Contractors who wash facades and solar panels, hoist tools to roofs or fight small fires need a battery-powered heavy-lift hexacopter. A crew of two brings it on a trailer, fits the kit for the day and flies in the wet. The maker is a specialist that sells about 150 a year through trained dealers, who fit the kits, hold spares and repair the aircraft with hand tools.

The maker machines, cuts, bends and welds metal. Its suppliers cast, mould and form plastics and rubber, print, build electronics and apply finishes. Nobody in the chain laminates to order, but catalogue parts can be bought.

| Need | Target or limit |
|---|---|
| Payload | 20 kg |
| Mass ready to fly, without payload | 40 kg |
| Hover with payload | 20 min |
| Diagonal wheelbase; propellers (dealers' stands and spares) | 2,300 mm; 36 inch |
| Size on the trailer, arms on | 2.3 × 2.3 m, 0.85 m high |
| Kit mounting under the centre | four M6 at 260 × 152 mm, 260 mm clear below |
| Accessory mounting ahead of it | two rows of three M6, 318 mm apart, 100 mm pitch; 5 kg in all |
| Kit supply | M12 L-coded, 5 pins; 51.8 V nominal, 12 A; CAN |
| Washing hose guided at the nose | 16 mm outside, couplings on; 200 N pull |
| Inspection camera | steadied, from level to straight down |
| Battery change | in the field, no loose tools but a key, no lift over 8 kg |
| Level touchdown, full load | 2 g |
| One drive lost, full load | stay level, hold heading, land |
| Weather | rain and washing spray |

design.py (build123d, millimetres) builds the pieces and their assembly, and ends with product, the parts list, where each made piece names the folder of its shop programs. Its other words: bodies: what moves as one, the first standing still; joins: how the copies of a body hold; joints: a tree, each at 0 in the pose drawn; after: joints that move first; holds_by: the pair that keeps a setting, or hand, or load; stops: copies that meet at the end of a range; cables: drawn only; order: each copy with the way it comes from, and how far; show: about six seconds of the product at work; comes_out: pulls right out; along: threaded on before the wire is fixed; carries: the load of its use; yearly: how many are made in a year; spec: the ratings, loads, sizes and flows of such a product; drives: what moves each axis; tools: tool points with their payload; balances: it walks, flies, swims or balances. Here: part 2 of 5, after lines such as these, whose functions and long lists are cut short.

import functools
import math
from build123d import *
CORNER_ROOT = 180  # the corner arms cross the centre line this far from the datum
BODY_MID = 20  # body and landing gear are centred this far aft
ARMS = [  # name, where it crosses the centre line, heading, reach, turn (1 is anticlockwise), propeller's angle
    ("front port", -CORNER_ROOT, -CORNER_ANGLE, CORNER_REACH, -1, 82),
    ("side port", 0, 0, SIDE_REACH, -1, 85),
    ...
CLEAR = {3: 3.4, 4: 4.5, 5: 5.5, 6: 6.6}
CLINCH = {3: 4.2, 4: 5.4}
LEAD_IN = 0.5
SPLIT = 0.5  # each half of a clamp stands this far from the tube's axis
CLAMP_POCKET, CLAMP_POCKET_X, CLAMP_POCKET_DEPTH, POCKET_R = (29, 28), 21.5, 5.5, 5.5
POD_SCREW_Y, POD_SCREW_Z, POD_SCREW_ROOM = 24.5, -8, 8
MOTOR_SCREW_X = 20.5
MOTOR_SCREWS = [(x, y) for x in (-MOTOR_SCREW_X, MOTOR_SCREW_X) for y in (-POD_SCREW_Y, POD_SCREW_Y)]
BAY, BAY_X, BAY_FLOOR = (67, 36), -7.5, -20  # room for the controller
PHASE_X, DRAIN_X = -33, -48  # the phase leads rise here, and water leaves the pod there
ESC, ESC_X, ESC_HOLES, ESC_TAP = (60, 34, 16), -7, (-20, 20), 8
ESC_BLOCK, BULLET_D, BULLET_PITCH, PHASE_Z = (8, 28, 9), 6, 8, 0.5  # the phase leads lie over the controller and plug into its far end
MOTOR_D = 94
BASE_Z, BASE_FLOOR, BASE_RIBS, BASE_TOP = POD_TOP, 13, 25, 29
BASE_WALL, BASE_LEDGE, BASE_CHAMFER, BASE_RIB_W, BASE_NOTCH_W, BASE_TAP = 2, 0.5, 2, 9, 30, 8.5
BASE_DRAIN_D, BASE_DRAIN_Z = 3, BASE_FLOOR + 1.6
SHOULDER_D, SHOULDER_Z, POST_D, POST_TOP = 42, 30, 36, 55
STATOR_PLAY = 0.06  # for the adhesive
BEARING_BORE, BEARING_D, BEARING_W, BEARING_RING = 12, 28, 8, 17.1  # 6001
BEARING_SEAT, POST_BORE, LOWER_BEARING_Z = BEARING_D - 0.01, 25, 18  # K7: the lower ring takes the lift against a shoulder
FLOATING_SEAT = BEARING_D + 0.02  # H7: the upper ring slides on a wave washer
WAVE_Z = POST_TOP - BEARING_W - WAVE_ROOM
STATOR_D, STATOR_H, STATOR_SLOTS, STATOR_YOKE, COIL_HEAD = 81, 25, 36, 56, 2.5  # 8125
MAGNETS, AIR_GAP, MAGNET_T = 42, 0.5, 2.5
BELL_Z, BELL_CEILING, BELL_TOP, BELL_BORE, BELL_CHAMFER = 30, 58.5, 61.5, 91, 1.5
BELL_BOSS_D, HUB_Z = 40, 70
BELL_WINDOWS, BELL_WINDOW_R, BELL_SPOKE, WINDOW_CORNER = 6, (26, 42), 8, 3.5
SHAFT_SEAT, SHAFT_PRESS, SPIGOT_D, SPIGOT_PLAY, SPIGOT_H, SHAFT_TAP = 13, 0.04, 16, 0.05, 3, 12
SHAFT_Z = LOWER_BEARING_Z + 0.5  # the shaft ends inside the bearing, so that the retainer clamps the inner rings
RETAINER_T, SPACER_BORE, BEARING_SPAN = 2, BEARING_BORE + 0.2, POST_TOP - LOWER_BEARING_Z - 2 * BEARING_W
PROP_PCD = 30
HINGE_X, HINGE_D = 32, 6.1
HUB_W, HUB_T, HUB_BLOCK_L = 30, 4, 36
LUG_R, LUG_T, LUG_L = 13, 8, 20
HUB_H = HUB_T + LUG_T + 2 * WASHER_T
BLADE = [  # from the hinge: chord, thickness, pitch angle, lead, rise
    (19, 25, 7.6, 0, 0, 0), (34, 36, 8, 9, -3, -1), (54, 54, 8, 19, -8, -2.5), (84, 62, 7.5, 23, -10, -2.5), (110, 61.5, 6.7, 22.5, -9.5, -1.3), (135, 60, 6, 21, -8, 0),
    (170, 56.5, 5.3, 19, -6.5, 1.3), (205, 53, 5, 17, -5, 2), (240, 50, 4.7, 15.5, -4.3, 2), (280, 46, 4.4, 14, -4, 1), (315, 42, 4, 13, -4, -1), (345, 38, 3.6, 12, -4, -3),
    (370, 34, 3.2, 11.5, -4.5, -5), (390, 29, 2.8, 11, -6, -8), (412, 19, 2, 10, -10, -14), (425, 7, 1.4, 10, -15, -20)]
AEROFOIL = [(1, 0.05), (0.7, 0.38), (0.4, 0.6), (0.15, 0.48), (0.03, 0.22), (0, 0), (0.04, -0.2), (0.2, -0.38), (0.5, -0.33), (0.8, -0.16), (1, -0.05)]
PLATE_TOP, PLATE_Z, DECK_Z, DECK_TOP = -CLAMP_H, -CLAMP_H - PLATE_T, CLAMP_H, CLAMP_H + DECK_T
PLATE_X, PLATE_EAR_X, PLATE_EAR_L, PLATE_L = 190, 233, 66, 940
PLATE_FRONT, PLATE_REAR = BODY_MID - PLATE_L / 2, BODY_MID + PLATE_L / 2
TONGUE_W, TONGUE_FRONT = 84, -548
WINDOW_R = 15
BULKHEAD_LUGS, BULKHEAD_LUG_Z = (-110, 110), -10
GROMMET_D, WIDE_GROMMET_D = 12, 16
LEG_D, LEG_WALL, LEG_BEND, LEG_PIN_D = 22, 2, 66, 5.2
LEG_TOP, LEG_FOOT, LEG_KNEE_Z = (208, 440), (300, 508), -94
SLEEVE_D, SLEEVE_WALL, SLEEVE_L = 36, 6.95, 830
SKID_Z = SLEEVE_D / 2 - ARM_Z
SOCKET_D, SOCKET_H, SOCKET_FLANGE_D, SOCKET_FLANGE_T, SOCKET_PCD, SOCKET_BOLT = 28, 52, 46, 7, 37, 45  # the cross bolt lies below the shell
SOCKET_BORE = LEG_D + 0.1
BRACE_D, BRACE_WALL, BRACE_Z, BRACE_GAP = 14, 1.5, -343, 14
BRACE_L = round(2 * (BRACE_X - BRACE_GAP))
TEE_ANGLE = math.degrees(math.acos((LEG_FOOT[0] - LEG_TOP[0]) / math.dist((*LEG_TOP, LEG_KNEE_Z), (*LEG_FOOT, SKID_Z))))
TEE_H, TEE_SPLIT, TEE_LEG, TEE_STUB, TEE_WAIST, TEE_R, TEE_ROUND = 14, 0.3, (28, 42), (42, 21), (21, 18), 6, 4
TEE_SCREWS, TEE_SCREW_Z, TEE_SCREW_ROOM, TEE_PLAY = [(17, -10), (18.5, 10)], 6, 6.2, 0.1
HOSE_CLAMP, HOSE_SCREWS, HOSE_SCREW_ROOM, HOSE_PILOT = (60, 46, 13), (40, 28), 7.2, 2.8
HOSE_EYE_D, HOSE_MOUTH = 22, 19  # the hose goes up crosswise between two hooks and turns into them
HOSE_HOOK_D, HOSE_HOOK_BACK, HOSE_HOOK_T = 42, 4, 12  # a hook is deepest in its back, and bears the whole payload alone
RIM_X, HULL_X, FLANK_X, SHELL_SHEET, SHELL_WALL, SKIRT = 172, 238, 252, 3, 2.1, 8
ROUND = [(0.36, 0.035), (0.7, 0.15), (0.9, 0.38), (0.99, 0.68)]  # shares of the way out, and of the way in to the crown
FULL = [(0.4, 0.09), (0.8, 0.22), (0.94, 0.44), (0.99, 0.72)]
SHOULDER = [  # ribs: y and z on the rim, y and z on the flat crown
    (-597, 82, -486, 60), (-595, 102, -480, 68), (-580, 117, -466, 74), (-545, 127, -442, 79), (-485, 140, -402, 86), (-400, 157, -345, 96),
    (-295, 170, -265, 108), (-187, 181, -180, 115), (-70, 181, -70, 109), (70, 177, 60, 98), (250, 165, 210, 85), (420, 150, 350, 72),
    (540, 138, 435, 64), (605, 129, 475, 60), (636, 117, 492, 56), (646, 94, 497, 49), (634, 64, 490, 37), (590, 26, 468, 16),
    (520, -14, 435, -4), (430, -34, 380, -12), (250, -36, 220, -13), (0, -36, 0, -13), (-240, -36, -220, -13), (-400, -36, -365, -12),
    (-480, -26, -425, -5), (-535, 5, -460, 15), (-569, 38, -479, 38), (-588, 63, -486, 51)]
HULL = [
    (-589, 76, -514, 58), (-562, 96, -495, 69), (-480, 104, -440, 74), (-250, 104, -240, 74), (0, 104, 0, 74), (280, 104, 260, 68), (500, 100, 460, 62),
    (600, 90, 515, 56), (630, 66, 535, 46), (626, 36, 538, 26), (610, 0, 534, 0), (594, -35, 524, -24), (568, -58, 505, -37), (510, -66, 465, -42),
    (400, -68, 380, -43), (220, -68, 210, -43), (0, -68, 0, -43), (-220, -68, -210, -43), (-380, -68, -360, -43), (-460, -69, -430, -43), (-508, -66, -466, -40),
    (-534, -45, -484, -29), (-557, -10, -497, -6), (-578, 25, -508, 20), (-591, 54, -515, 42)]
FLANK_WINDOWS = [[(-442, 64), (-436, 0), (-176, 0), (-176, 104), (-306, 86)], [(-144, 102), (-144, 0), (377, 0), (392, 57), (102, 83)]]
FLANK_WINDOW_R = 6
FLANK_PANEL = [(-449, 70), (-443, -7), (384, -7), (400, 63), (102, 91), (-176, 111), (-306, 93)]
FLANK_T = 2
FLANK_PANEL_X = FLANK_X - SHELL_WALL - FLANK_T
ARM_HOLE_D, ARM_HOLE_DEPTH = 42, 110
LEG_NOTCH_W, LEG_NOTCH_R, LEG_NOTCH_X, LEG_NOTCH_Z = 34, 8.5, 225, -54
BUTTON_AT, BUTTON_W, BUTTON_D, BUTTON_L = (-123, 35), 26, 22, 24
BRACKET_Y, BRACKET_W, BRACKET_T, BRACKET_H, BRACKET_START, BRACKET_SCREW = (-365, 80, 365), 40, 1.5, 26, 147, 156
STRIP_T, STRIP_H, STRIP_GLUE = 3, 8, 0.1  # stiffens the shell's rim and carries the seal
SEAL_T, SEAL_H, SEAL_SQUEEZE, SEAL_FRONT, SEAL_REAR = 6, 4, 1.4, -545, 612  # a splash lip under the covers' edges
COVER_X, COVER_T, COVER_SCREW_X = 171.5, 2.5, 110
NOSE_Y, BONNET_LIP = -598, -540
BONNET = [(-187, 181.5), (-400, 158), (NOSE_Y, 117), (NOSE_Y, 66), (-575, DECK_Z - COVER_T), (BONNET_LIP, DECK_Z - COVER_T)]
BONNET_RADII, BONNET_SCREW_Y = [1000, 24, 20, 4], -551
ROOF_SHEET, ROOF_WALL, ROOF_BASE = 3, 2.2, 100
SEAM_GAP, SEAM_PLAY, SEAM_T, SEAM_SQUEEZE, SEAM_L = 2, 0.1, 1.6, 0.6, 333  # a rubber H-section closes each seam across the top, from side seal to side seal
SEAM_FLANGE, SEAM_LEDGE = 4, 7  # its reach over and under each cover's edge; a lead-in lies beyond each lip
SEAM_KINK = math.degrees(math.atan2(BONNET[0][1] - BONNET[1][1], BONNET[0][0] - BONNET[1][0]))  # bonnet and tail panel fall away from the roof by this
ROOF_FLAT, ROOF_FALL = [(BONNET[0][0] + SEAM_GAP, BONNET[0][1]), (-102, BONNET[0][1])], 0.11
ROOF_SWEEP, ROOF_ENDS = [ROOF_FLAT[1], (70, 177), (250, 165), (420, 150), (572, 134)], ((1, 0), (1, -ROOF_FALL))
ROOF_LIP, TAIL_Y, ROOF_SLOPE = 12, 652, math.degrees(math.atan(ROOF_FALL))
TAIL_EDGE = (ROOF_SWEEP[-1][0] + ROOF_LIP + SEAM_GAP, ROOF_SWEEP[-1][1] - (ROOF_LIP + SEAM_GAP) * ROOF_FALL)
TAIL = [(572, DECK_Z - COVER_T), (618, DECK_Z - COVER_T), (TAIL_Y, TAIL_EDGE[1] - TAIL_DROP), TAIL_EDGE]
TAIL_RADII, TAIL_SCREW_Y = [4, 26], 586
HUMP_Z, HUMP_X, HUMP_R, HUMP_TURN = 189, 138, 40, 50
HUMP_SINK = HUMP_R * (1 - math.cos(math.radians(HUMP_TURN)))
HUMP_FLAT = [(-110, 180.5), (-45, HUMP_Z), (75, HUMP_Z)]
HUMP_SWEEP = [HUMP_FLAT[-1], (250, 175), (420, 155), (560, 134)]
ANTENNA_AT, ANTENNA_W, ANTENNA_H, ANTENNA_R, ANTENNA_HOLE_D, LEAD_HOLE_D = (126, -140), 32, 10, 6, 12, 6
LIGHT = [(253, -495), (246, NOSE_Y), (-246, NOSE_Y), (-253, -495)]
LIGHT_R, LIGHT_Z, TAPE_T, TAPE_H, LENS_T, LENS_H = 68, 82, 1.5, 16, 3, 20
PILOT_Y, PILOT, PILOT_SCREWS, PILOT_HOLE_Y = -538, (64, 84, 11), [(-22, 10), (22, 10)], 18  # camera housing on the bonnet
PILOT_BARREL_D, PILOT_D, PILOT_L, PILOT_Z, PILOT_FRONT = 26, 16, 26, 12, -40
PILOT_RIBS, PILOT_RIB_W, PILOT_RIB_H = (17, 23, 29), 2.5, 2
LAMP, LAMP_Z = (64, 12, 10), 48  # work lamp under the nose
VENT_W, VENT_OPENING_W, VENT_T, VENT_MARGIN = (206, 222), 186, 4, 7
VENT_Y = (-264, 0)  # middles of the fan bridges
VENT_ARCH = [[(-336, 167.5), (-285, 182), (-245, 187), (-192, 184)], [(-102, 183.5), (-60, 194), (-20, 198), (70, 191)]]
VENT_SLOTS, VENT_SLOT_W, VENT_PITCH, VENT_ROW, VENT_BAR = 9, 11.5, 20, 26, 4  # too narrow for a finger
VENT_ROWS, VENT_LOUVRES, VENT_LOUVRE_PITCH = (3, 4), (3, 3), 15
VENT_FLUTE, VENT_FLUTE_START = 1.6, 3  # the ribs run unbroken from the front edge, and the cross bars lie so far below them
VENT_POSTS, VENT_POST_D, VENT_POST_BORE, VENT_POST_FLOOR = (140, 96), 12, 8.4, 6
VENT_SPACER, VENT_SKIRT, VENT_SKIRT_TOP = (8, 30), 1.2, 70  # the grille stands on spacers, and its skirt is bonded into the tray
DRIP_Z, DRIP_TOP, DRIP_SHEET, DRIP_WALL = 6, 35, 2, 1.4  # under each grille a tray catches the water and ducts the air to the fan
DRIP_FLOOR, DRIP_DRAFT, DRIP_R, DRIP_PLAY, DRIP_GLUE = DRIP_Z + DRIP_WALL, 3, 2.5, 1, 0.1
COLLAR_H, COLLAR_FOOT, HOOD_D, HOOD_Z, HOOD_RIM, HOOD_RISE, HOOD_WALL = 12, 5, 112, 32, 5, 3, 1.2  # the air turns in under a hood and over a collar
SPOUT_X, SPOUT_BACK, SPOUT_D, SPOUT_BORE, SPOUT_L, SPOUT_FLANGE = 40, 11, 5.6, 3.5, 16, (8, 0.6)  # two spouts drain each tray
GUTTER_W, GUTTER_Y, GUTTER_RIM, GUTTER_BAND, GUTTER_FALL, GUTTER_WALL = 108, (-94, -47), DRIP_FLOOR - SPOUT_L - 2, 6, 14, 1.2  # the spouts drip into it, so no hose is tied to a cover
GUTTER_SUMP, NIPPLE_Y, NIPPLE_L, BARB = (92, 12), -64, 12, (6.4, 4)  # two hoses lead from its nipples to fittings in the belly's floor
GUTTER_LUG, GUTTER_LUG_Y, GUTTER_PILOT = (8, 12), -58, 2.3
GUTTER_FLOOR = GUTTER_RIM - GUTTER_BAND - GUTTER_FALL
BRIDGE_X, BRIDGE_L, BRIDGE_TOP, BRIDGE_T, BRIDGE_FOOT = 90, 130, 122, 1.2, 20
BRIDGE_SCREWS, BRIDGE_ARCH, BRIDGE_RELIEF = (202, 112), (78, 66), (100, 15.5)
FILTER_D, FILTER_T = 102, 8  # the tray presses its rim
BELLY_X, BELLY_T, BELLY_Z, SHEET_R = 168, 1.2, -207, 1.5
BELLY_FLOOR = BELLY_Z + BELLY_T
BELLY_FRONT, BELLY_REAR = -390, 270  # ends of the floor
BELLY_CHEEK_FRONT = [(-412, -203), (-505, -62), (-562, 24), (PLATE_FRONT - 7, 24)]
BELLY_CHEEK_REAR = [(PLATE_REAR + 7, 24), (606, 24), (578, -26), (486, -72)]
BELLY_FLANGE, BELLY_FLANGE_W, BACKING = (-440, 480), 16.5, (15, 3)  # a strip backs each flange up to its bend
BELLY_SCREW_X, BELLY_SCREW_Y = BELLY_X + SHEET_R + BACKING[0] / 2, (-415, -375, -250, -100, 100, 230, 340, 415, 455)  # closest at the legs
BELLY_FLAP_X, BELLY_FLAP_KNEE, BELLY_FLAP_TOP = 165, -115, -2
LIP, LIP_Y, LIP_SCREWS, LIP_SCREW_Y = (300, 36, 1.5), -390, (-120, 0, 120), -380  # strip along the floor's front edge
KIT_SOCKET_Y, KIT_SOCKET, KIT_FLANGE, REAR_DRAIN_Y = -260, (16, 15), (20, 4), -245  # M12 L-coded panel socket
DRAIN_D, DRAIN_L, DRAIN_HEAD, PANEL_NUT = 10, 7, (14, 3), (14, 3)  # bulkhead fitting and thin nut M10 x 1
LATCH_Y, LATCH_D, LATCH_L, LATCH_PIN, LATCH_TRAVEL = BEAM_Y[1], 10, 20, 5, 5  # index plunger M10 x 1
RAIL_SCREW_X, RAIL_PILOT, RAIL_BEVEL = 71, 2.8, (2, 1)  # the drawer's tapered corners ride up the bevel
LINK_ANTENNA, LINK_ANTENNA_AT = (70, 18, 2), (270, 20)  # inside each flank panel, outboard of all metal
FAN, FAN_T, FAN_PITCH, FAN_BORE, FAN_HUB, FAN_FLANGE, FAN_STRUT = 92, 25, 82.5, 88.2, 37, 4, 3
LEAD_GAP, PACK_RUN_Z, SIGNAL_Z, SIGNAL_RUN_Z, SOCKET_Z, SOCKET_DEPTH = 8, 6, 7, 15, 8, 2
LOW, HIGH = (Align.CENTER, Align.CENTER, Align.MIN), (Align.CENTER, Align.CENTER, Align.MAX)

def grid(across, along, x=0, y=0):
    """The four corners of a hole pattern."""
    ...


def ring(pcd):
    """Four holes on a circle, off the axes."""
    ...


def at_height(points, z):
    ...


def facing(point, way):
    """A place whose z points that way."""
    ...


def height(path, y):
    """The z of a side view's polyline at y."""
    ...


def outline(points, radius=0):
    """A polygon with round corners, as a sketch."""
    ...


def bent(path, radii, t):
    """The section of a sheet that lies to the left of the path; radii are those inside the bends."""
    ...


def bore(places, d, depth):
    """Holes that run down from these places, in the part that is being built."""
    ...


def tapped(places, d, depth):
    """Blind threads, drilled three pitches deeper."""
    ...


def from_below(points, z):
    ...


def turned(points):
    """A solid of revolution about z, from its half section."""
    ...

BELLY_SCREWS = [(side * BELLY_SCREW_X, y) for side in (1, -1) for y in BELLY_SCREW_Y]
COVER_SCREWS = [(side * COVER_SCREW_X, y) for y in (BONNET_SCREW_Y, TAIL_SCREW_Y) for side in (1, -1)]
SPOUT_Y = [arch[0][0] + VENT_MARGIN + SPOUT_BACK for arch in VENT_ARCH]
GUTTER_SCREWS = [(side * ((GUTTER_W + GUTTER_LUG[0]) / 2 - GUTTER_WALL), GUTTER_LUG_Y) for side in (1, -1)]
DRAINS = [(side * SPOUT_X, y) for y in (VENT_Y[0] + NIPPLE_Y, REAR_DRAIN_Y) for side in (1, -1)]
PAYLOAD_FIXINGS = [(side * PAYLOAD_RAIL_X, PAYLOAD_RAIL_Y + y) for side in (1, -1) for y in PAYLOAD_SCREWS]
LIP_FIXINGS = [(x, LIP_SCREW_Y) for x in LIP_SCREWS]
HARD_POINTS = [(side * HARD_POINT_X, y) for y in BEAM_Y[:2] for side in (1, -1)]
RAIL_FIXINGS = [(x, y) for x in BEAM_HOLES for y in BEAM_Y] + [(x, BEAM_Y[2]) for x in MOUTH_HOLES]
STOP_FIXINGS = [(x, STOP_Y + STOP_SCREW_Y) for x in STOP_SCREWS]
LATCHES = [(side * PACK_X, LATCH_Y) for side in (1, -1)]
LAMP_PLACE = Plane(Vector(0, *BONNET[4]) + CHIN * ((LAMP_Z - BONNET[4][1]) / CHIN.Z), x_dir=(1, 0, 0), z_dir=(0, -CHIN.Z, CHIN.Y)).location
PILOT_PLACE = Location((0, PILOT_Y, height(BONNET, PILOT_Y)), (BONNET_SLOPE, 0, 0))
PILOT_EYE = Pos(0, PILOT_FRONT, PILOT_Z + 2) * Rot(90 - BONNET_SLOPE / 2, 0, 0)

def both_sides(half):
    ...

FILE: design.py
def make_speed_controller():
    with BuildPart() as controller:
        with BuildSketch():
            RectangleRounded(*ESC[:2], POCKET_R)
        extrude(amount=ESC[2])
        with Locations(((ESC[0] - ESC_BLOCK[0]) / 2 - 1, 0, ESC[2])):
            Box(*ESC_BLOCK, align=LOW)
        chamfer(controller.edges().group_by(Axis.Z)[-1], 1)
        bore([facing((ESC[0] / 2 - 1 - ESC_BLOCK[0], k * BULLET_PITCH, PHASE_Z - BAY_FLOOR), (-1, 0, 0)) for k in (-1, 0, 1)], BULLET_D, SOCKET_DEPTH)
        bore(from_below([(x, 0) for x in ESC_HOLES], 0), 3, ESC_TAP)
    return controller.part


def base_pockets():
    """Four pockets between the ribs that take the motor's screws, as a sketch."""
    rib = math.degrees(math.atan2(POD_SCREW_Y, MOTOR_SCREW_X))
    with BuildSketch(mode=Mode.PRIVATE) as pockets:
        Circle(MOTOR_D / 2 - BASE_WALL - BASE_LEDGE)
        Circle(SHOULDER_D / 2 + 2 * BASE_LEDGE, mode=Mode.SUBTRACT)
        for angle in (rib, -rib):
            Rectangle(MOTOR_D, BASE_RIB_W, rotation=angle, mode=Mode.SUBTRACT)
        corners = [v for v in pockets.vertices() if abs(v.Y) > 0.01]
        fillet(corners, POCKET_R)
    return pockets.sketch


def base_recess():
    """The room under the coils and its four air inlets, as a sketch."""
    with BuildSketch(mode=Mode.PRIVATE) as recess:
        Circle(MOTOR_D / 2 - BASE_WALL)
        with PolarLocations(MOTOR_D / 2 - BASE_NOTCH_W / 4, 4, start_angle=45):
            Rectangle(BASE_NOTCH_W, BASE_NOTCH_W)
        Circle(SHOULDER_D / 2 + BASE_LEDGE, mode=Mode.SUBTRACT)
    return recess.sketch


def base_drains():
    """A hole through the rim at the floor of each pocket, looking outward."""
    return [Rot(0, 0, angle) * facing((MOTOR_D / 2, 0, BASE_DRAIN_Z), (1, 0, 0)) for angle in range(0, 360, 90)]


def make_motor_base():
    rim, post, seat, slide, c = MOTOR_D / 2, (POST_D - STATOR_PLAY) / 2, BEARING_SEAT / 2, FLOATING_SEAT / 2, LEAD_IN
    lower_top = LOWER_BEARING_Z + BEARING_W
    with BuildPart() as base:
        add(turned([(seat + c, BASE_Z), (rim - BASE_CHAMFER, BASE_Z), (rim, BASE_Z + BASE_CHAMFER), (rim, BASE_TOP), (SHOULDER_D / 2, BASE_TOP), (SHOULDER_D / 2, SHOULDER_Z),
                    (post, SHOULDER_Z), (post, POST_TOP - c), (post - c, POST_TOP), (slide + c, POST_TOP), (slide, POST_TOP - c), (slide, WAVE_Z), (POST_BORE / 2, WAVE_Z),
                    (POST_BORE / 2, lower_top), (seat, lower_top), (seat, BASE_Z + c)]))
        extrude(Plane.XY.offset(BASE_RIBS) * base_recess(), BASE_TOP - BASE_RIBS, mode=Mode.SUBTRACT)
        extrude(Plane.XY.offset(BASE_FLOOR) * base_pockets(), BASE_RIBS - BASE_FLOOR, dir=(0, 0, 1), mode=Mode.SUBTRACT)
        bore([(PHASE_X, 0, BASE_FLOOR)], WIDE_GROMMET_D, BASE_FLOOR - BASE_Z)
        bore(base_drains(), BASE_DRAIN_D, 2 * BASE_WALL)
        tapped(from_below(MOTOR_SCREWS, BASE_Z), 4, BASE_TAP)
    return base.part


def make_stator():
    shoe = STATOR_D / 2 - 1.5
    with BuildPart() as stator:
        with BuildSketch():
            Circle(STATOR_YOKE / 2)
            with PolarLocations(STATOR_D / 2 - 8, STATOR_SLOTS):
                Rectangle(16, 2.6)
            with PolarLocations(STATOR_D / 2 - 0.85, STATOR_SLOTS):
                Rectangle(1.5, 5.4)
            Circle(POST_D / 2, mode=Mode.SUBTRACT)
        extrude(amount=STATOR_H)
        with Locations((0, 0, STATOR_H / 2)), PolarLocations((STATOR_YOKE / 2 + shoe) / 2, STATOR_SLOTS):
            Box(shoe - STATOR_YOKE / 2 - 1, 4.6, STATOR_H + 2 * COIL_HEAD)  # coils
    return stator.part


def make_magnet_ring():
    inner = STATOR_D / 2 + AIR_GAP
    with BuildPart() as magnets:
        with BuildSketch():
            Circle(BELL_BORE / 2 - 0.03)
            Circle(inner, mode=Mode.SUBTRACT)
            with PolarLocations(inner, MAGNETS):
                Rectangle(2 * MAGNET_T, 1.2, mode=Mode.SUBTRACT)
        extrude(amount=BELL_CEILING - SHOULDER_Z)
    return magnets.part


def bell_windows():
    with BuildSketch(mode=Mode.PRIVATE) as openings:
        Circle(BELL_WINDOW_R[1])
        Circle(BELL_WINDOW_R[0], mode=Mode.SUBTRACT)
        for k in range(BELL_WINDOWS // 2):
            Rectangle(MOTOR_D, BELL_SPOKE, rotation=k * 360 / BELL_WINDOWS, mode=Mode.SUBTRACT)
        fillet(openings.vertices(), WINDOW_CORNER)
    return openings.sketch


def make_bell():
    rim, boss, hole, c = MOTOR_D / 2, BELL_BOSS_D / 2, SHAFT_SEAT / 2, LEAD_IN
    with BuildPart() as bell:
        add(turned([(BELL_BORE / 2 + c, BELL_Z), (rim, BELL_Z), (rim, BELL_TOP - BELL_CHAMFER), (rim - BELL_CHAMFER, BELL_TOP), (boss, BELL_TOP), (boss, HUB_Z - c), (boss - c, HUB_Z),
                    (hole + c, HUB_Z), (hole, HUB_Z - c), (hole, BELL_CEILING), (BELL_BORE / 2, BELL_CEILING), (BELL_BORE / 2, BELL_Z + c)]))
        extrude(Plane.XY.offset(BELL_CEILING) * bell_windows(), BELL_TOP - BELL_CEILING, mode=Mode.SUBTRACT)
        bore(at_height(ring(PROP_PCD), HUB_Z), 4, HUB_Z - BELL_CEILING)
    return bell.part


def make_motor_shaft():
    journal, press, head, c = BEARING_BORE / 2, (SHAFT_SEAT + SHAFT_PRESS) / 2, (SPIGOT_D - SPIGOT_PLAY) / 2, LEAD_IN
    with BuildPart() as shaft:
        add(turned([(0, SHAFT_Z), (journal - c, SHAFT_Z), (journal, SHAFT_Z + c), (journal, BELL_CEILING), (press, BELL_CEILING + 2 * c), (press, HUB_Z), (head, HUB_Z),
                    (head, HUB_Z + SPIGOT_H - c), (head - c, HUB_Z + SPIGOT_H), (0, HUB_Z + SPIGOT_H)]))
        tapped(from_below([(0, 0)], SHAFT_Z), 5, SHAFT_TAP)
    return shaft.part


def washer(inside, outside, t):
    with BuildPart(mode=Mode.PRIVATE) as part:
        Cylinder(outside / 2, t, align=LOW)
        Cylinder(inside / 2, t, align=LOW, mode=Mode.SUBTRACT)
    return part.part


def make_shaft_spacer():
    return washer(SPACER_BORE, SPIGOT_D, BELL_CEILING - POST_TOP)


def make_bearing_spacer():
    return washer(SPACER_BORE, SPIGOT_D, BEARING_SPAN)


def make_shaft_retainer():
    return washer(CLEAR[5], SPIGOT_D, RETAINER_T)


# ================================================================ Propeller
def make_hub():
    with BuildPart() as hub:
        with BuildSketch():
            SlotCenterToCenter(2 * HINGE_X, HUB_W)
        extrude(amount=HUB_T)
        Box(HUB_BLOCK_L, HUB_W, HUB_H, align=LOW)
        bore([(0, 0, HUB_H)], SPIGOT_D, HUB_H)
        bore(at_height(ring(PROP_PCD), HUB_H), CLEAR[4], HUB_H)
        bore([(-HINGE_X, 0, HUB_T), (HINGE_X, 0, HUB_T)], HINGE_D, HUB_T)
    return hub.part


def make_hub_plate():
    with BuildPart() as plate:
        with BuildSketch():
            SlotCenterToCenter(2 * HINGE_X, HUB_W)
        extrude(amount=HUB_T)
        bore(at_height(ring(PROP_PCD), HUB_T), CLEAR[4], HUB_T)
        bore([(-HINGE_X, 0, HUB_T), (HINGE_X, 0, HUB_T)], HINGE_D, HUB_T)
    return plate.part


@functools.cache
def make_blade_anticlockwise():
    with BuildPart() as blade:
        for x, chord, thickness, pitch, lead, rise in BLADE:
            with BuildSketch(Plane.YZ.offset(x) * Location((lead, rise, 0), (0, 0, pitch))):
                with BuildLine():
                    skin = Spline(*[((0.5 - u) * chord, (v - 0.1) * thickness) for u, v in AEROFOIL])
                    Line(skin @ 1, skin @ 0)
                make_face()
        loft()
        with BuildSketch(Plane.XY.offset(-LUG_T / 2)):
            Circle(LUG_R)
            Rectangle(LUG_L, 2 * LUG_R, align=(Align.MIN, Align.CENTER))
            Circle(HINGE_D / 2, mode=Mode.SUBTRACT)
        extrude(amount=LUG_T)
    return blade.part


def make_blade_clockwise():
    with BuildPart() as blade:
        add(mirror(make_blade_anticlockwise(), Plane.XZ, mode=Mode.PRIVATE))
    return blade.part


# ================================================================ Landing gear
def skid_path():
    """The corners of the port frame's centre line, from the front socket to the rear one."""
    half = [(*LEG_TOP, PLATE_Z), (*LEG_TOP, LEG_KNEE_Z), (*LEG_FOOT, SKID_Z)]
    return [Vector(x, -y, z) for x, y, z in half] + [Vector(p) for p in reversed(half)]


def make_skid_frame():
    corners = skid_path()
    with BuildPart() as frame:
        with BuildLine():
            start = corners[0]
            for a, b, c in zip(corners, corners[1:], corners[2:]):
                into, out = (b - a).normalized(), (c - b).normalized()
                tangent = LEG_BEND * math.tan(math.radians(into.get_angle(out) / 2))
                Line(start, b - into * tangent)
                start = b + out * tangent
                TangentArc(b - into * tangent, start, tangent=into)
            Line(start, corners[-1])
        with BuildSketch(Plane(corners[0])):
            Circle(LEG_D / 2)
            Circle(LEG_D / 2 - LEG_WALL, mode=Mode.SUBTRACT)
        sweep()
        bore([facing((LEG_TOP[0], end * LEG_TOP[1] + LEG_D, PLATE_Z - SOCKET_BOLT), (0, 1, 0)) for end in (-1, 1)], LEG_PIN_D, 2 * LEG_D)
    return frame.part


def tube_along_x(d, wall, length):
    with BuildPart(mode=Mode.PRIVATE) as tube:
        with BuildSketch(Plane.YZ):
            Circle(d / 2)
            Circle(d / 2 - wall, mode=Mode.SUBTRACT)
        extrude(amount=length / 2, both=True)
    return tube.part


def make_skid_sleeve():
    return tube_along_x(SLEEVE_D, SLEEVE_WALL, SLEEVE_L)


def make_brace():
    return tube_along_x(BRACE_D, BRACE_WALL, BRACE_L)


def make_leg_socket():
    hole, neck, flange, c = SOCKET_BORE / 2, SOCKET_D / 2, SOCKET_FLANGE_D / 2, LEAD_IN
    with BuildPart() as socket:
        add(turned([(hole, 0), (hole, c - SOCKET_H), (hole + c, -SOCKET_H), (neck - 1, -SOCKET_H), (neck, 1 - SOCKET_H), (neck, -SOCKET_FLANGE_T), (flange - c, -SOCKET_FLANGE_T),
                    (flange, c - SOCKET_FLANGE_T), (flange, 0)]))
        bore(at_height(ring(SOCKET_PCD), 0), 4, SOCKET_FLANGE_T)
        bore([facing((0, SOCKET_D, -SOCKET_BOLT), (0, 1, 0))], LEG_PIN_D, 2 * SOCKET_D)
    return socket.part


def tee_outline():
    along = Vector(1, 0).rotate(Axis.Z, TEE_ANGLE) * (TEE_LEG[1] / 2)
    across = Vector(1, 0).rotate(Axis.Z, TEE_ANGLE + 90) * (TEE_LEG[0] / 2)
    (stub, width), (waist_x, waist_y) = TEE_STUB, TEE_WAIST
    corners = [across + along, across - along, -across - along, (waist_x + 3, -waist_y), (waist_x + 9, -width / 2), (stub, -width / 2), (stub, width / 2), (waist_x + 9, width / 2), (waist_x + 3, waist_y)]
    return outline([*corners, along - across], TEE_R)


def tee_half():
    """The half of a tee that lies under the tubes."""
    with BuildPart(mode=Mode.PRIVATE) as half:
        extrude(Plane.XY.offset(-TEE_H) * tee_outline(), TEE_H - TEE_SPLIT, dir=(0, 0, 1))
        fillet(half.edges().group_by(Axis.Z)[0], TEE_ROUND)
        with Locations(Rot(0, 0, TEE_ANGLE)):
            Cylinder((LEG_D + TEE_PLAY) / 2, 2 * TEE_LEG[1], rotation=(0, 90, 0), mode=Mode.SUBTRACT)
        Cylinder((BRACE_D + TEE_PLAY) / 2, 2 * TEE_STUB[0], rotation=(0, 90, 0), align=LOW, mode=Mode.SUBTRACT)
    return half.part


def make_tee_base():
    with BuildPart() as base:
        add(tee_half())
        bore(at_height(TEE_SCREWS, 0), 3, TEE_H)
    return base.part


def make_tee_cap():
    with BuildPart() as cap:
        add(mirror(tee_half(), Plane.XY, mode=Mode.PRIVATE))
        bore(at_height(TEE_SCREWS, TEE_H), CLEAR[3], TEE_H)
        bore(at_height(TEE_SCREWS, TEE_H), TEE_SCREW_ROOM, TEE_H - TEE_SCREW_Z)
    return cap.part


def make_hose_clamp():
    length, width, tall = HOSE_CLAMP
    with BuildPart() as clamp:
        with BuildSketch(Plane.XY.offset(SPLIT)):
            RectangleRounded(length, width, 5)
        extrude(amount=tall - SPLIT)
        chamfer(clamp.edges().group_by(Axis.Z)[-1], 2)
        Cylinder(BRACE_D / 2, length, rotation=(0, 90, 0), mode=Mode.SUBTRACT)
        bore(at_height(grid(*HOSE_SCREWS), tall), HOSE_PILOT + 1, tall)
        bore(at_height(grid(*HOSE_SCREWS), tall), HOSE_SCREW_ROOM, tall / 2)
    return clamp.part


def make_hose_eye():
    length, width, tall = HOSE_CLAMP
    with BuildPart() as eye:
        with BuildSketch(Plane.XY.offset(-tall)):
            RectangleRounded(length, width, 5)
        extrude(amount=tall - SPLIT)
        for half in (0, 180):
            with BuildSketch(Plane(Rot(0, 0, half) * Plane.XZ.offset(width / 2).location)):
                with Locations((0, -tall - HOSE_EYE_D / 2)):
                    with Locations((-HOSE_HOOK_BACK, 0)):
                        Circle(HOSE_HOOK_D / 2)
                        Rectangle(HOSE_HOOK_D / 2, HOSE_EYE_D / 2, align=(Align.MAX, Align.MIN))
                    Circle(HOSE_EYE_D / 2, mode=Mode.SUBTRACT)
                with Locations((0, -tall)):
                    Rectangle(HOSE_EYE_D, HOSE_MOUTH, align=(Align.MIN, Align.MAX), mode=Mode.SUBTRACT)
            extrude(amount=-HOSE_HOOK_T)
        Cylinder(BRACE_D / 2, length, rotation=(0, 90, 0), mode=Mode.SUBTRACT)
        bore(at_height(grid(*HOSE_SCREWS), 0), HOSE_PILOT, tall - 2)
    return eye.part


# ================================================================ Shell
def eased(points, count):
    """So many points at even steps along a polyline whose corners are rounded off."""
    for _ in range(4):
        cut = [p for a, b in zip(points, points[1:]) for p in (a * 0.75 + b * 0.25, a * 0.25 + b * 0.75)]
        points = [points[0], *cut[1:-1], points[-1]]
    path = Wire.make_polygon(points, close=False)
    return [path.position_at(k / (count - 1)) for k in range(count)]


def dish(rows, crown_x, fullness, inset, levels=18):
    """A solid that swells from just inside the rim to a flat crown, lofted through its contours; inset gives the room behind a wall."""
    ribs = []
    for y0, z0, y1, z1 in rows:
        rib = [Vector(RIM_X + (crown_x - RIM_X) * out, y0 + (y1 - y0) * share, z0 + (z1 - z0) * share) for out, share in [(0, 0), *fullness, (1, 1)]]
        rib[0] -= (rib[1] - rib[0]) * (SKIRT / (rib[1].X - RIM_X))
        ribs.append(eased(rib, levels))
    steps = [0]
    for a, b in zip(rows, rows[1:] + rows[:1]):
        steps.append(steps[-1] + (math.dist(a[:2], b[:2]) + math.dist(a[2:], b[2:])) / 2)
    contours = []
    for i, points in enumerate(zip(*ribs)):
        contour = Edge.make_spline(list(points), periodic=True, parameters=steps)
        if inset:
            outward = [rib[min(i + 1, levels - 1)] - rib[max(i - 1, 0)] for rib in ribs]
            points = [p + contour.tangent_at(p).cross(way).normalized() * inset for p, way in zip(points, outward)]
            if i in (0, levels - 1):
                points = [Vector(crown_x - inset if i else RIM_X - SKIRT, p.Y, p.Z) for p in points]
            contour = Edge.make_spline(points, periodic=True, parameters=steps)
        contours.append(Wire([contour]))
    return Solid.make_loft(contours)


@functools.cache
def shell_body(inset=0):
    return dish(SHOULDER, FLANK_X, ROUND, inset).fuse(dish(HULL, HULL_X, FULL, inset))


def arm_holes():
    """Where the three port arms leave the shell, looking outward."""
    return [Location((0, root, 0), (0, 0, heading)) * Pos((FLANK_X + 30) / math.cos(math.radians(heading)), 0, 0) * Rot(0, 90, 0) for _, root, heading, *_ in ARMS[:3]]


def leg_notches():
    """Seen from the side, as a sketch."""
    with BuildSketch(mode=Mode.PRIVATE) as notches:
        with Locations((BODY_MID, LEG_NOTCH_Z)), GridLocations(2 * LEG_TOP[1], 0, 2, 1):
            RectangleRounded(LEG_NOTCH_W, LEG_NOTCH_W, LEG_NOTCH_R, align=(Align.CENTER, Align.MAX))
    return notches.sketch


@functools.cache
def blank_shell():
    with BuildPart(mode=Mode.PRIVATE) as shell:
        add(shell_body())
        split(bisect_by=Plane.YZ.offset(RIM_X))
        add(shell_body(SHELL_WALL), mode=Mode.SUBTRACT)
        for window in FLANK_WINDOWS:
            extrude(Plane.YZ.offset(HULL_X + 6) * outline(window, FLANK_WINDOW_R), FLANK_X - HULL_X, dir=(1, 0, 0), mode=Mode.SUBTRACT)
        extrude(Plane.YZ * leg_notches(), LEG_NOTCH_X, mode=Mode.SUBTRACT)
        bore(arm_holes(), ARM_HOLE_D, ARM_HOLE_DEPTH)
    return shell.part


def make_port_shell():
    return blank_shell()


def make_starboard_shell():
    with BuildPart() as shell:
        add(mirror(blank_shell(), Plane.YZ, mode=Mode.PRIVATE))
    return shell.part


def flank_panel():
    """It lies flat: x is the airframe's y, and y its z."""
    middle = FLANK_PANEL_X + FLANK_T / 2
    with BuildPart(mode=Mode.PRIVATE) as panel:
        extrude(outline(FLANK_PANEL, FLANK_WINDOW_R), FLANK_T, dir=(0, 0, 1))
        with BuildSketch():
            Circle(ARM_HOLE_D / 2)
            with GridLocations(2 * (CORNER_ROOT + middle), 0, 2, 1):
                SlotOverall(ARM_HOLE_D * math.sqrt(2) + FLANK_T, ARM_HOLE_D)
        extrude(amount=FLANK_T, mode=Mode.SUBTRACT)
    return panel.part


def make_starboard_flank():
    return flank_panel()


def make_port_flank():
    with BuildPart() as panel:
        add(flank_panel())
        bore([(*BUTTON_AT, FLANK_T)], BUTTON_D + 0.3, FLANK_T)
    return panel.part


def make_shell_bracket():
    """The face that is bonded to the flank lies at x = 0, the one under the deck at z = 0."""
    with BuildPart() as bracket:
        extrude(Plane.XZ * bent([(BRACKET_START - FLANK_PANEL_X, -BRACKET_T), (0, -BRACKET_T), (0, BRACKET_H)], [SHEET_R], BRACKET_T), BRACKET_W / 2, both=True)
        bore([(BRACKET_SCREW - FLANK_PANEL_X, 0, 0)], CLINCH[4], BRACKET_T)
    return bracket.part


def under_covers(above, tall):
    """A band that follows the undersides of bonnet, roof and tail panel, its top so far above them, as a sketch."""
    raised = lambda points, wall: [(y, z - wall + above) for y, z in points]
    with BuildLine(mode=Mode.PRIVATE) as top:
        FilletPolyline(*raised([(SEAL_FRONT, height(BONNET, SEAL_FRONT)), BONNET[1]], COVER_T), *raised(ROOF_FLAT, ROOF_WALL), radius=[BONNET_RADII[0], 20])
        curve = Spline(*raised(ROOF_SWEEP, ROOF_WALL), tangents=ROOF_ENDS)
        Polyline(curve @ 1, *raised([TAIL_EDGE, (SEAL_REAR, height(TAIL[2:], SEAL_REAR))], COVER_T))
    with BuildSketch(mode=Mode.PRIVATE) as band:
        with BuildLine():
            add([top.line, Pos(0, -tall) * top.line])
            for end in (top.vertices().sort_by(Axis.X)[k] for k in (0, -1)):
                Line(end, (end.X, end.Y - tall))
        make_face()
    return band.sketch


def make_rim_strip():
    """It lies flat, like the flank panels; its top edge is the inside of the shell."""
    plane = Plane.YZ.offset(RIM_X + STRIP_T)
    room = Pos(0, -STRIP_GLUE) * plane.to_local_coords(section(shell_body(SHELL_WALL), plane))
    with BuildPart() as strip:
        extrude(under_covers(STRIP_H, 2 * STRIP_H) & room, STRIP_T, dir=(0, 0, 1))
    return strip.part


def make_cover_seal():
    with BuildPart() as seal:
        extrude(under_covers(SEAL_SQUEEZE, SEAL_H), SEAL_T, dir=(0, 0, 1))
    return seal.part


def vent_opening(k):
    """The opening under the front (0) or the rear (1) vent: its first and last y."""
    return VENT_ARCH[k][0][0] + VENT_MARGIN, VENT_ARCH[k][-1][0] - VENT_MARGIN

def make_bonnet():
    first, last = vent_opening(0)
    with BuildPart() as bonnet:
        extrude(Plane.YZ * bent(BONNET, BONNET_RADII, COVER_T), COVER_X, both=True)
        with BuildSketch(Location((0, (first + last) / 2, height(BONNET, (first + last) / 2)), (SEAM_KINK, 0, 0))):
            RectangleRounded(VENT_OPENING_W, last - first, POCKET_R)
        extrude(amount=-COVER_T, mode=Mode.SUBTRACT)
        bore([PILOT_PLACE * Pos(x, y, 0) for x, y in PILOT_SCREWS], CLEAR[3], COVER_T)
        bore([PILOT_PLACE * Pos(0, PILOT_HOLE_Y, 0), facing((0, NOSE_Y, LIGHT_Z), (0, -1, 0)), LAMP_PLACE], LEAD_HOLE_D, COVER_T)
        bore(at_height(COVER_SCREWS[:2], DECK_Z), CLEAR[4], COVER_T)
    return bonnet.part


@functools.cache
def roof_body(drop=0, past=0):
    """All that lies under the roof's skin, lowered by drop, and running past its edges."""
    (front, front_z), (rear, rear_z), lip, base = ROOF_FLAT[0], ROOF_SWEEP[-1], ROOF_LIP + past, ROOF_BASE
    with BuildPart(mode=Mode.PRIVATE) as body:
        with BuildSketch(Plane.YZ):
            with BuildLine():
                Polyline((front - past, base), (front - past, front_z), ROOF_FLAT[1])
                Spline(*ROOF_SWEEP, tangents=ROOF_ENDS)
                Polyline((rear, rear_z), (rear + lip, rear_z - lip * ROOF_FALL), (rear + lip, base), (front - past, base))
            make_face()
        extrude(amount=COVER_X + past, both=True)
        add(hump_body(drop))
    return body.part.moved(Pos(0, 0, -drop))


def hump_body(wall):
    """The raised middle of the roof: its round shoulders run down into the skin, so much narrower for a wall."""
    base = ROOF_BASE + HUMP_SINK + 1
    with BuildSketch(mode=Mode.PRIVATE) as section:
        with BuildLine():
            Polyline((HUMP_SWEEP[-1][0], base), (HUMP_FLAT[0][0], base), *HUMP_FLAT)
            Spline(*HUMP_SWEEP, tangents=((1, -0.03), (1, -0.16)))
            Line(HUMP_SWEEP[-1], (HUMP_SWEEP[-1][0], base))
        make_face()
    with BuildPart(mode=Mode.PRIVATE) as hump:
        extrude(Plane.YZ * section.sketch, HUMP_X, both=True)
        for side in (1, -1):
            turns = [math.radians(HUMP_TURN * k / 4) for k in range(5)]
            loft([Pos(side * (HUMP_X + (HUMP_R - wall) * math.sin(turn)), 0, (HUMP_R - wall) * (math.cos(turn) - 1)) * Plane.YZ.location * section.sketch for turn in turns])
    return hump.part


def make_roof():
    first, last = vent_opening(1)
    with BuildPart() as roof:
        add(roof_body())
        add(roof_body(ROOF_WALL, SKIRT), mode=Mode.SUBTRACT)
        with BuildSketch(Plane.XY.offset(BRIDGE_TOP)):
            with Locations((0, (first + last) / 2)):
                RectangleRounded(VENT_OPENING_W, last - first, POCKET_R)
        extrude(amount=HUMP_Z, mode=Mode.SUBTRACT)
        bore([(side * ANTENNA_AT[0], ANTENNA_AT[1], HUMP_Z) for side in (1, -1)], ANTENNA_HOLE_D, HUMP_Z)
    return roof.part


def make_tail_panel():
    with BuildPart() as tail:
        extrude(Plane.YZ * bent(TAIL, TAIL_RADII, COVER_T), COVER_X, both=True)
        bore(at_height(COVER_SCREWS[2:], DECK_Z), CLEAR[4], COVER_T)
    return tail.part


def seam_section():
    """From the top edge of the panel that it is bonded to; the roof slides in from +x, between two lips."""
    t, web, lip, ledge, under = SEAM_T, SEAM_GAP - SEAM_PLAY, SEAM_GAP + SEAM_FLANGE, SEAM_GAP + SEAM_LEDGE, -ROOF_WALL
    roof = [(lip + t, t - SEAM_SQUEEZE), (lip + t, SEAM_PLAY), (lip, -SEAM_SQUEEZE), (web, 0), (web, under), (lip, under + SEAM_SQUEEZE), (ledge, under - t / 2), (ledge, under - t)]
    panel = [(0, -COVER_T - t), (-SEAM_LEDGE, -COVER_T - t), (-SEAM_LEDGE, -COVER_T), (0, -COVER_T), (0, 0), (-SEAM_FLANGE, 0), (-SEAM_FLANGE, t), (0, t)]
    return roof + [tuple(Vector(p).rotate(Axis.Z, SEAM_KINK))[:2] for p in panel]


def make_seam_seal():
    with BuildPart() as seal:
        extrude(Plane.YZ * outline(seam_section()), SEAM_L / 2, both=True)
    return seal.part


def under_arch(arch):
    """All that lies under a vent's arch, across the whole roof."""
    with BuildPart(mode=Mode.PRIVATE) as room:
        with BuildSketch(Plane.YZ):
            with BuildLine():
                ceiling = Spline(*arch)
                Polyline(ceiling @ 1, (arch[-1][0], 0), (arch[0][0], 0), ceiling @ 0)
            make_face()
        extrude(amount=COVER_X, both=True)
    return room.part


def tray_room(k, out, low, high):
    """The inside of a vent's tray, so much wider, between two heights above its fan bridge."""
    first, last = (y - VENT_Y[k] for y in vent_opening(k))
    with BuildPart(mode=Mode.PRIVATE) as room:
        for z in (low, high):
            inset = DRIP_PLAY + (VENT_SKIRT_TOP - z) * math.tan(math.radians(DRIP_DRAFT)) - out
            with BuildSketch(Plane.XY.offset(z)), Locations((0, (first + last) / 2)):
                RectangleRounded(VENT_OPENING_W - 2 * inset, last - first - 2 * inset, 2 * POCKET_R - inset)
        loft(ruled=True)
    return room.part


def tray_body(k, out=0, top=DRIP_TOP):
    """The tray as a solid with a rounded floor, so far outside its inner face."""
    with BuildPart(mode=Mode.PRIVATE) as body:
        add(tray_room(k, out, DRIP_FLOOR - out, top))
        fillet(body.edges().group_by(Axis.Z)[0], DRIP_R + out)
    return body.part


def spouts(k):
    return [(side * SPOUT_X, SPOUT_Y[k] - VENT_Y[k]) for side in (1, -1)]


def drip_tray(k):
    """Its origin is the middle of its fan bridge's top."""
    with BuildPart(mode=Mode.PRIVATE) as tray:
        add(tray_body(k, DRIP_WALL))
        add(tray_body(k), mode=Mode.SUBTRACT)
        for points, d in (([(0, 0)], FAN_BORE), (grid(*VENT_POSTS), VENT_SPACER[0] + 0.2), (spouts(k), SPOUT_D + 0.2)):
            bore(at_height(points, DRIP_FLOOR), d, DRIP_WALL)
    return tray.part


def make_front_tray():
    return drip_tray(0)


def make_rear_tray():
    return drip_tray(1)


def make_drain_spout():
    """Its flange lies on z = 0."""
    hole, neck, (flange, t) = SPOUT_BORE / 2, SPOUT_D / 2, SPOUT_FLANGE
    return turned([(hole, t), (flange / 2, t), (flange / 2, 0), (neck, 0), (neck, 1 - SPOUT_L), (neck - 0.5, -SPOUT_L), (hole, -SPOUT_L)])


def nipple():
    """The outside of a barb for the drain hose, as a half section from its root to its tip."""
    return [(SPOUT_D / 2, 0), (SPOUT_D / 2, BARB[1] - NIPPLE_L), (BARB[0] / 2, BARB[1] - NIPPLE_L), (SPOUT_D / 2, -NIPPLE_L)]


def make_gutter():
    """It hangs under the front edge of a fan bridge; its origin is the middle of the bridge's top."""
    (front, rear), nipples, drop = GUTTER_Y, [(side * SPOUT_X, NIPPLE_Y) for side in (1, -1)], GUTTER_BAND - GUTTER_RIM - BRIDGE_T
    with BuildPart() as gutter:
        with BuildSketch(Plane.XY.offset(GUTTER_FLOOR)), Locations((0, NIPPLE_Y)):
            RectangleRounded(*GUTTER_SUMP, POCKET_R)
        with BuildSketch(Plane.XY.offset(GUTTER_RIM - GUTTER_BAND)) as mouth, Locations((0, (front + rear) / 2)):
            RectangleRounded(GUTTER_W, rear - front, POCKET_R)
        loft(ruled=True)
        extrude(mouth.sketch, GUTTER_BAND)
        offset(amount=-GUTTER_WALL, openings=gutter.faces().sort_by(Axis.Z)[-1])
        with Locations(*at_height(GUTTER_SCREWS, -BRIDGE_T)):
            Box(*GUTTER_LUG, drop, align=HIGH)
        with Locations(*at_height(nipples, GUTTER_FLOOR)):
            add(turned([(0, 0), *nipple(), (0, -NIPPLE_L)]))
        bore(at_height(nipples, GUTTER_RIM), SPOUT_BORE, GUTTER_RIM - GUTTER_FLOOR + NIPPLE_L)
        bore(at_height(GUTTER_SCREWS, -BRIDGE_T), GUTTER_PILOT, drop)
    return gutter.part


def make_drain_fitting():
    """Its hexagon lies on z = 0; thread and barb point to -z."""
    flats, tall = DRAIN_HEAD
    with BuildPart() as fitting:
        add(turned([(0, 0), (DRAIN_D / 2, 0), (DRAIN_D / 2, -DRAIN_L), *[(r, z - DRAIN_L) for r, z in nipple()], (0, -DRAIN_L - NIPPLE_L)]))
        with BuildSketch():
            RegularPolygon(flats / 2, 6, major_radius=False)
        extrude(amount=tall)
        bore([(0, 0, tall)], SPOUT_BORE, tall + DRAIN_L + NIPPLE_L)
    return fitting.part


def make_vent_hood():
    """A collar round the tray's outlet, and a hood that stands over it on four ribs."""
    mouth, rim, floor, t = FAN_BORE / 2, HOOD_D / 2, DRIP_FLOOR, HOOD_WALL
    with BuildPart() as hood:
        add(turned([(mouth, floor), (mouth + COLLAR_FOOT, floor), (mouth + COLLAR_FOOT, floor + t), (mouth + t, floor + t), (mouth + t, floor + COLLAR_H), (mouth, floor + COLLAR_H)]))
        add(turned([(0, HOOD_Z + HOOD_RISE), (rim - t, HOOD_Z), (rim - t, HOOD_Z - HOOD_RIM), (rim, HOOD_Z - HOOD_RIM), (rim, HOOD_Z + t), (0, HOOD_Z + HOOD_RISE + t)]))
        with Locations((0, 0, floor)), PolarLocations(mouth + t / 2, 4, start_angle=45):
            Box(COLLAR_FOOT - t, 2 * t, HOOD_Z + t - floor, align=(Align.MIN, Align.CENTER, Align.MIN))
    return hood.part


def vent(k, skin):
    """A grille that lies on the skin, with a skirt and four posts under it; its origin is the middle of its fan bridge's top."""
    local = lambda points, drop=0: [(y - VENT_Y[k], z - BRIDGE_TOP - drop) for y, z in points]
    arch, under, foot = local(VENT_ARCH[k]), local(skin), VENT_SPACER[1]
    first, last = (y - VENT_Y[k] for y in vent_opening(k))
    inside = tray_room(k, -DRIP_GLUE - VENT_SKIRT, foot, 2 * VENT_SKIRT_TOP)
    with BuildPart(mode=Mode.PRIVATE) as skirt:
        add(tray_room(k, -DRIP_GLUE, foot, 2 * VENT_SKIRT_TOP))
        add(under_arch(local(VENT_ARCH[k], VENT_SKIRT / 2)), mode=Mode.INTERSECT)
    with BuildPart(mode=Mode.PRIVATE) as slots:
        with BuildSketch(Plane.XY.offset(foot)):
            with Locations((0, first + 1 + VENT_ROWS[k] * VENT_ROW / 2)), GridLocations(VENT_PITCH, VENT_ROW, VENT_SLOTS, VENT_ROWS[k]):
                Rectangle(VENT_SLOT_W, VENT_ROW - VENT_BAR)
            with Locations((0, last - 2 - VENT_LOUVRES[k] * VENT_LOUVRE_PITCH / 2)), GridLocations(3 * VENT_PITCH, VENT_LOUVRE_PITCH, 3, VENT_LOUVRES[k]):
                Rectangle(2 * VENT_PITCH + VENT_SLOT_W, VENT_LOUVRE_PITCH / 2)
        extrude(amount=VENT_SKIRT_TOP)
        add(inside, mode=Mode.INTERSECT)
    with BuildPart(mode=Mode.PRIVATE) as flutes:
        start, end = arch[0][0] + VENT_FLUTE_START, first + VENT_ROWS[k] * VENT_ROW - VENT_BAR
        with BuildSketch(Plane.XY.offset(foot)):
            with Locations((0, (start + end) / 2)), GridLocations(VENT_PITCH, 0, VENT_SLOTS, 1):
                Rectangle(VENT_SLOT_W, end - start)
        extrude(amount=VENT_SKIRT_TOP)
        add(under_arch(local(VENT_ARCH[k], VENT_FLUTE)), mode=Mode.SUBTRACT)
    with BuildPart(mode=Mode.PRIVATE) as grille:
        with BuildSketch(Plane.YZ):
            with BuildLine():
                Spline(*arch)
                Polyline(arch[0], *under, arch[-1])
            make_face()
        extrude(amount=VENT_W[k] / 2, both=True)
        add(skirt.part)
        add(inside & under_arch(local(VENT_ARCH[k], VENT_T)), mode=Mode.SUBTRACT)
        add(slots.part, mode=Mode.SUBTRACT)
        add(flutes.part, mode=Mode.SUBTRACT)
        for x, y in grid(*VENT_POSTS):
            with Locations((x, y, foot)):
                Cylinder(VENT_POST_D / 2, height(arch, y) - foot, align=LOW)
        bore(from_below(grid(*VENT_POSTS), foot + VENT_POST_FLOOR), VENT_POST_BORE, VENT_SKIRT_TOP)
        bore(from_below(grid(*VENT_POSTS), foot), CLEAR[4], VENT_POST_FLOOR)
        with Locations(*at_height(grid(*VENT_POSTS), foot + VENT_POST_FLOOR)):
            Box(VENT_POST_D + 2, SPOUT_BORE, SPOUT_BORE, align=LOW, mode=Mode.SUBTRACT)  # each post drains into the tray
    return grille.part


def make_front_vent():
    return vent(0, [(y, height(BONNET, y)) for y in (VENT_ARCH[0][0][0], VENT_ARCH[0][-1][0])])


def make_rear_vent():
    return vent(1, [(y, height(HUMP_FLAT, y)) for y in (VENT_ARCH[1][0][0], HUMP_FLAT[1][0], VENT_ARCH[1][-1][0])])


def make_fan_bridge():
    tall, toe = BRIDGE_TOP - DECK_TOP, BRIDGE_X + BRIDGE_FOOT
    path = both_sides([(toe, BRIDGE_T), (BRIDGE_X, BRIDGE_T), (BRIDGE_X, tall)])
    with BuildPart() as bridge:
        extrude(Plane.XZ * bent(path, [SHEET_R] * 4, BRIDGE_T), BRIDGE_L / 2, both=True)
        with BuildSketch(Plane.YZ):
            RectangleRounded(BRIDGE_ARCH[0], 2 * BRIDGE_ARCH[1], WINDOW_R)
        extrude(amount=toe, both=True, mode=Mode.SUBTRACT)
        with BuildSketch(Plane.XY.offset(tall)):
            with GridLocations(0, BRIDGE_L, 1, 2):
                RectangleRounded(BRIDGE_RELIEF[0], 2 * BRIDGE_RELIEF[1], 5)  # room for the tray's spouts
        extrude(amount=-BRIDGE_T, mode=Mode.SUBTRACT)
        for points, d in (([(0, 0)], FAN_BORE), (grid(FAN_PITCH, FAN_PITCH), 5.8), (grid(*VENT_POSTS), CLINCH[4]), (GUTTER_SCREWS, CLEAR[3])):
            bore(at_height(points, tall), d, BRIDGE_T)
        bore(at_height(grid(*BRIDGE_SCREWS), BRIDGE_T), CLEAR[4], BRIDGE_T)
    return bridge.part


def make_vent_filter():
    with BuildPart() as mat:
        Cylinder(FILTER_D / 2, FILTER_T, align=LOW)
    return mat.part


def light_band(inside, t, tall):
    """A band round the nose, so far outside the bonnet."""
    (x0, y0), (x1, y1) = LIGHT[:2]
    side = Vector(y0 - y1, x1 - x0).normalized()
    corner = Vector(x1, y1) + (side + Vector(0, -1)) * (inside / (1 - side.Y))
    end = Vector(x0, y0) + side * inside
    with BuildPart(mode=Mode.PRIVATE) as band:
        extrude(bent(both_sides([(end.X, end.Y), (corner.X, corner.Y)]), [LIGHT_R + inside] * 2, t), tall / 2, both=True)
    return band.part


def make_light_tape():
    return light_band(0, TAPE_T, TAPE_H)


def make_light_lens():
    return light_band(TAPE_T, LENS_T, LENS_H)


def make_camera_housing():
    width, length, tall = PILOT
    with BuildPart() as housing:
        extrude(Plane.YZ * outline([(-length / 2, 0), (length / 2, 0), (length / 2, tall - 3), (0, tall), (-length / 4, tall), (-length / 2, 2)]), width / 2, both=True)
        rib = outline([(-length / 2, 0), (-length / 8, 0), (-length / 8, tall), (-length / 4, tall + PILOT_RIB_H), (-length / 2, 2 + PILOT_RIB_H)])
        for x in (side * x for x in PILOT_RIBS for side in (1, -1)):
            extrude(Plane.YZ.offset(x) * rib, PILOT_RIB_W / 2, both=True)
        with Locations(PILOT_EYE):
            Cylinder(PILOT_BARREL_D / 2, PILOT_L + 8, align=HIGH)
        split(bisect_by=Plane.XY)
        bore([PILOT_EYE], PILOT_D + 0.3, PILOT_L)
        with Locations((0, (PILOT_FRONT + PILOT_L + PILOT_HOLE_Y) / 2, 0)):
            Box(LEAD_HOLE_D, PILOT_HOLE_Y - PILOT_FRONT - PILOT_L + LEAD_HOLE_D, tall - 3.5, align=LOW, mode=Mode.SUBTRACT)  # cable way
        bore(from_below(PILOT_SCREWS, 0), 2.3, tall - 3)
    return housing.part


def make_pilot_camera():
    r = PILOT_D / 2
    return turned([(0, -PILOT_L), (r, -PILOT_L), (r, 1), (r - 1, 2), (r - 3, 2), (r - 3.5, 1), (0, 1.8)])


def make_work_lamp():
    with BuildPart() as lamp:
        with BuildSketch():
            RectangleRounded(*LAMP[:2], 4)
        extrude(amount=LAMP[2])
        fillet(lamp.edges().group_by(Axis.Z)[-1], 2)
    return lamp.part


def make_link_antenna():
    with BuildPart() as antenna:
        with BuildSketch():
            RectangleRounded(*LINK_ANTENNA[:2], 2)
        extrude(amount=LINK_ANTENNA[2])
    return antenna.part


def make_antenna():
    with BuildPart() as antenna:
        with BuildSketch():
            RectangleRounded(ANTENNA_W, ANTENNA_W, ANTENNA_R)
        extrude(amount=ANTENNA_H)
        fillet(antenna.edges().group_by(Axis.Z)[-1], ANTENNA_R / 2)
    return antenna.part


def make_power_button():
    with BuildPart() as button:
        with BuildSketch():
            RectangleRounded(BUTTON_W, BUTTON_W, 2)
        extrude(amount=3)
        with BuildSketch(Plane.XY.offset(3)):
            RectangleRounded(BUTTON_W - 6, BUTTON_W - 6, 1)
        extrude(amount=1)
        Cylinder(BUTTON_D / 2, BUTTON_L, align=HIGH)
    return button.part


# ================================================================ Belly and drawers
def make_belly():
    bend, top = SHEET_R + BELLY_T, PLATE_Z - SHEET_R - BELLY_T
    (_, ear_z), wall = BELLY_CHEEK_FRONT[-1], BELLY_X - BELLY_T
    side = [(BELLY_FRONT, BELLY_Z), (BELLY_REAR, BELLY_Z), (BELLY_REAR, BELLY_CHEEK_FRONT[0][1]), *BELLY_CHEEK_REAR[::-1], (BELLY_CHEEK_REAR[0][0], top), (BELLY_CHEEK_FRONT[-1][0], top),
            *BELLY_CHEEK_FRONT[::-1], (BELLY_FRONT, BELLY_CHEEK_FRONT[0][1])]
    flap = [(PLATE_FRONT - BELLY_T, BELLY_FLAP_TOP), (PLATE_FRONT - BELLY_T, BELLY_FLAP_KNEE), (BELLY_FRONT - bend, BELLY_Z), (BELLY_FRONT + bend, BELLY_Z)]
    with BuildPart() as front:
        extrude(Plane.YZ * bent(flap, [SHEET_R] * 2, BELLY_T), BELLY_FLAP_X, both=True)
        with BuildSketch(Plane.XZ):
            with Locations((0, PLATE_Z - 4)):
                RectangleRounded(TONGUE_W + 8, 80, 3, align=(Align.CENTER, Align.MIN))
        extrude(amount=-2 * PLATE_FRONT, mode=Mode.SUBTRACT)
        bore([facing((x, PLATE_FRONT - BELLY_T, BULKHEAD_LUG_Z), (0, -1, 0)) for x in BULKHEAD_LUGS], CLEAR[5], BELLY_T)
    with BuildPart() as belly:
        extrude(Plane.XZ * bent(both_sides([(-BELLY_X, ear_z), (-BELLY_X, BELLY_Z)]), [SHEET_R] * 2, BELLY_T), PLATE_L, both=True)
        extrude(Plane.YZ * outline(side), BELLY_X, both=True, mode=Mode.INTERSECT)
        flange = bent([(wall, top - bend), (wall, PLATE_Z), (BELLY_X + BELLY_FLANGE_W, PLATE_Z)][::-1], [SHEET_R], BELLY_T)
        add(mirror(extrude(Plane.XZ.offset(-BELLY_FLANGE[0]) * flange, BELLY_FLANGE[1] - BELLY_FLANGE[0], dir=(0, 1, 0), mode=Mode.PRIVATE), Plane.YZ, mode=Mode.PRIVATE))
        extrude(Plane.XZ.offset(-BELLY_FLANGE[0]) * flange, BELLY_FLANGE[1] - BELLY_FLANGE[0], dir=(0, 1, 0))
        add(front.part)
        bore(at_height(BELLY_SCREWS, PLATE_Z), CLEAR[4], BELLY_T)
        for points, d in ((PAYLOAD_FIXINGS, CLEAR[4]), (HARD_POINTS, CLEAR[6]), (RAIL_FIXINGS, RAIL_PILOT + 1), (LIP_FIXINGS, CLINCH[3]), (DRAINS, DRAIN_D + 0.2),
                          (STOP_FIXINGS, CLEAR[3]), (LATCHES, LATCH_D + 0.5), ([(0, KIT_SOCKET_Y)], KIT_SOCKET[0] + 0.2)):
            bore(at_height(points, BELLY_FLOOR), d, BELLY_T)
    return belly.part


def make_backing_strip():
    with BuildPart() as strip:
        with BuildSketch():
            with Locations((0, sum(BELLY_FLANGE) / 2)):
                RectangleRounded(BACKING[0], BELLY_FLANGE[1] - BELLY_FLANGE[0], 3)
        extrude(amount=BACKING[1])
        bore([(0, y, BACKING[1]) for y in BELLY_SCREW_Y], CLINCH[4], BACKING[1])
    return strip.part


def make_belly_lip():
    with BuildPart() as lip:
        with BuildSketch():
            RectangleRounded(*LIP[:2], 4)
        extrude(amount=LIP[2])
        bore([(x, y - LIP_Y, LIP[2]) for x, y in LIP_FIXINGS], CLEAR[3], LIP[2])
    return lip.part
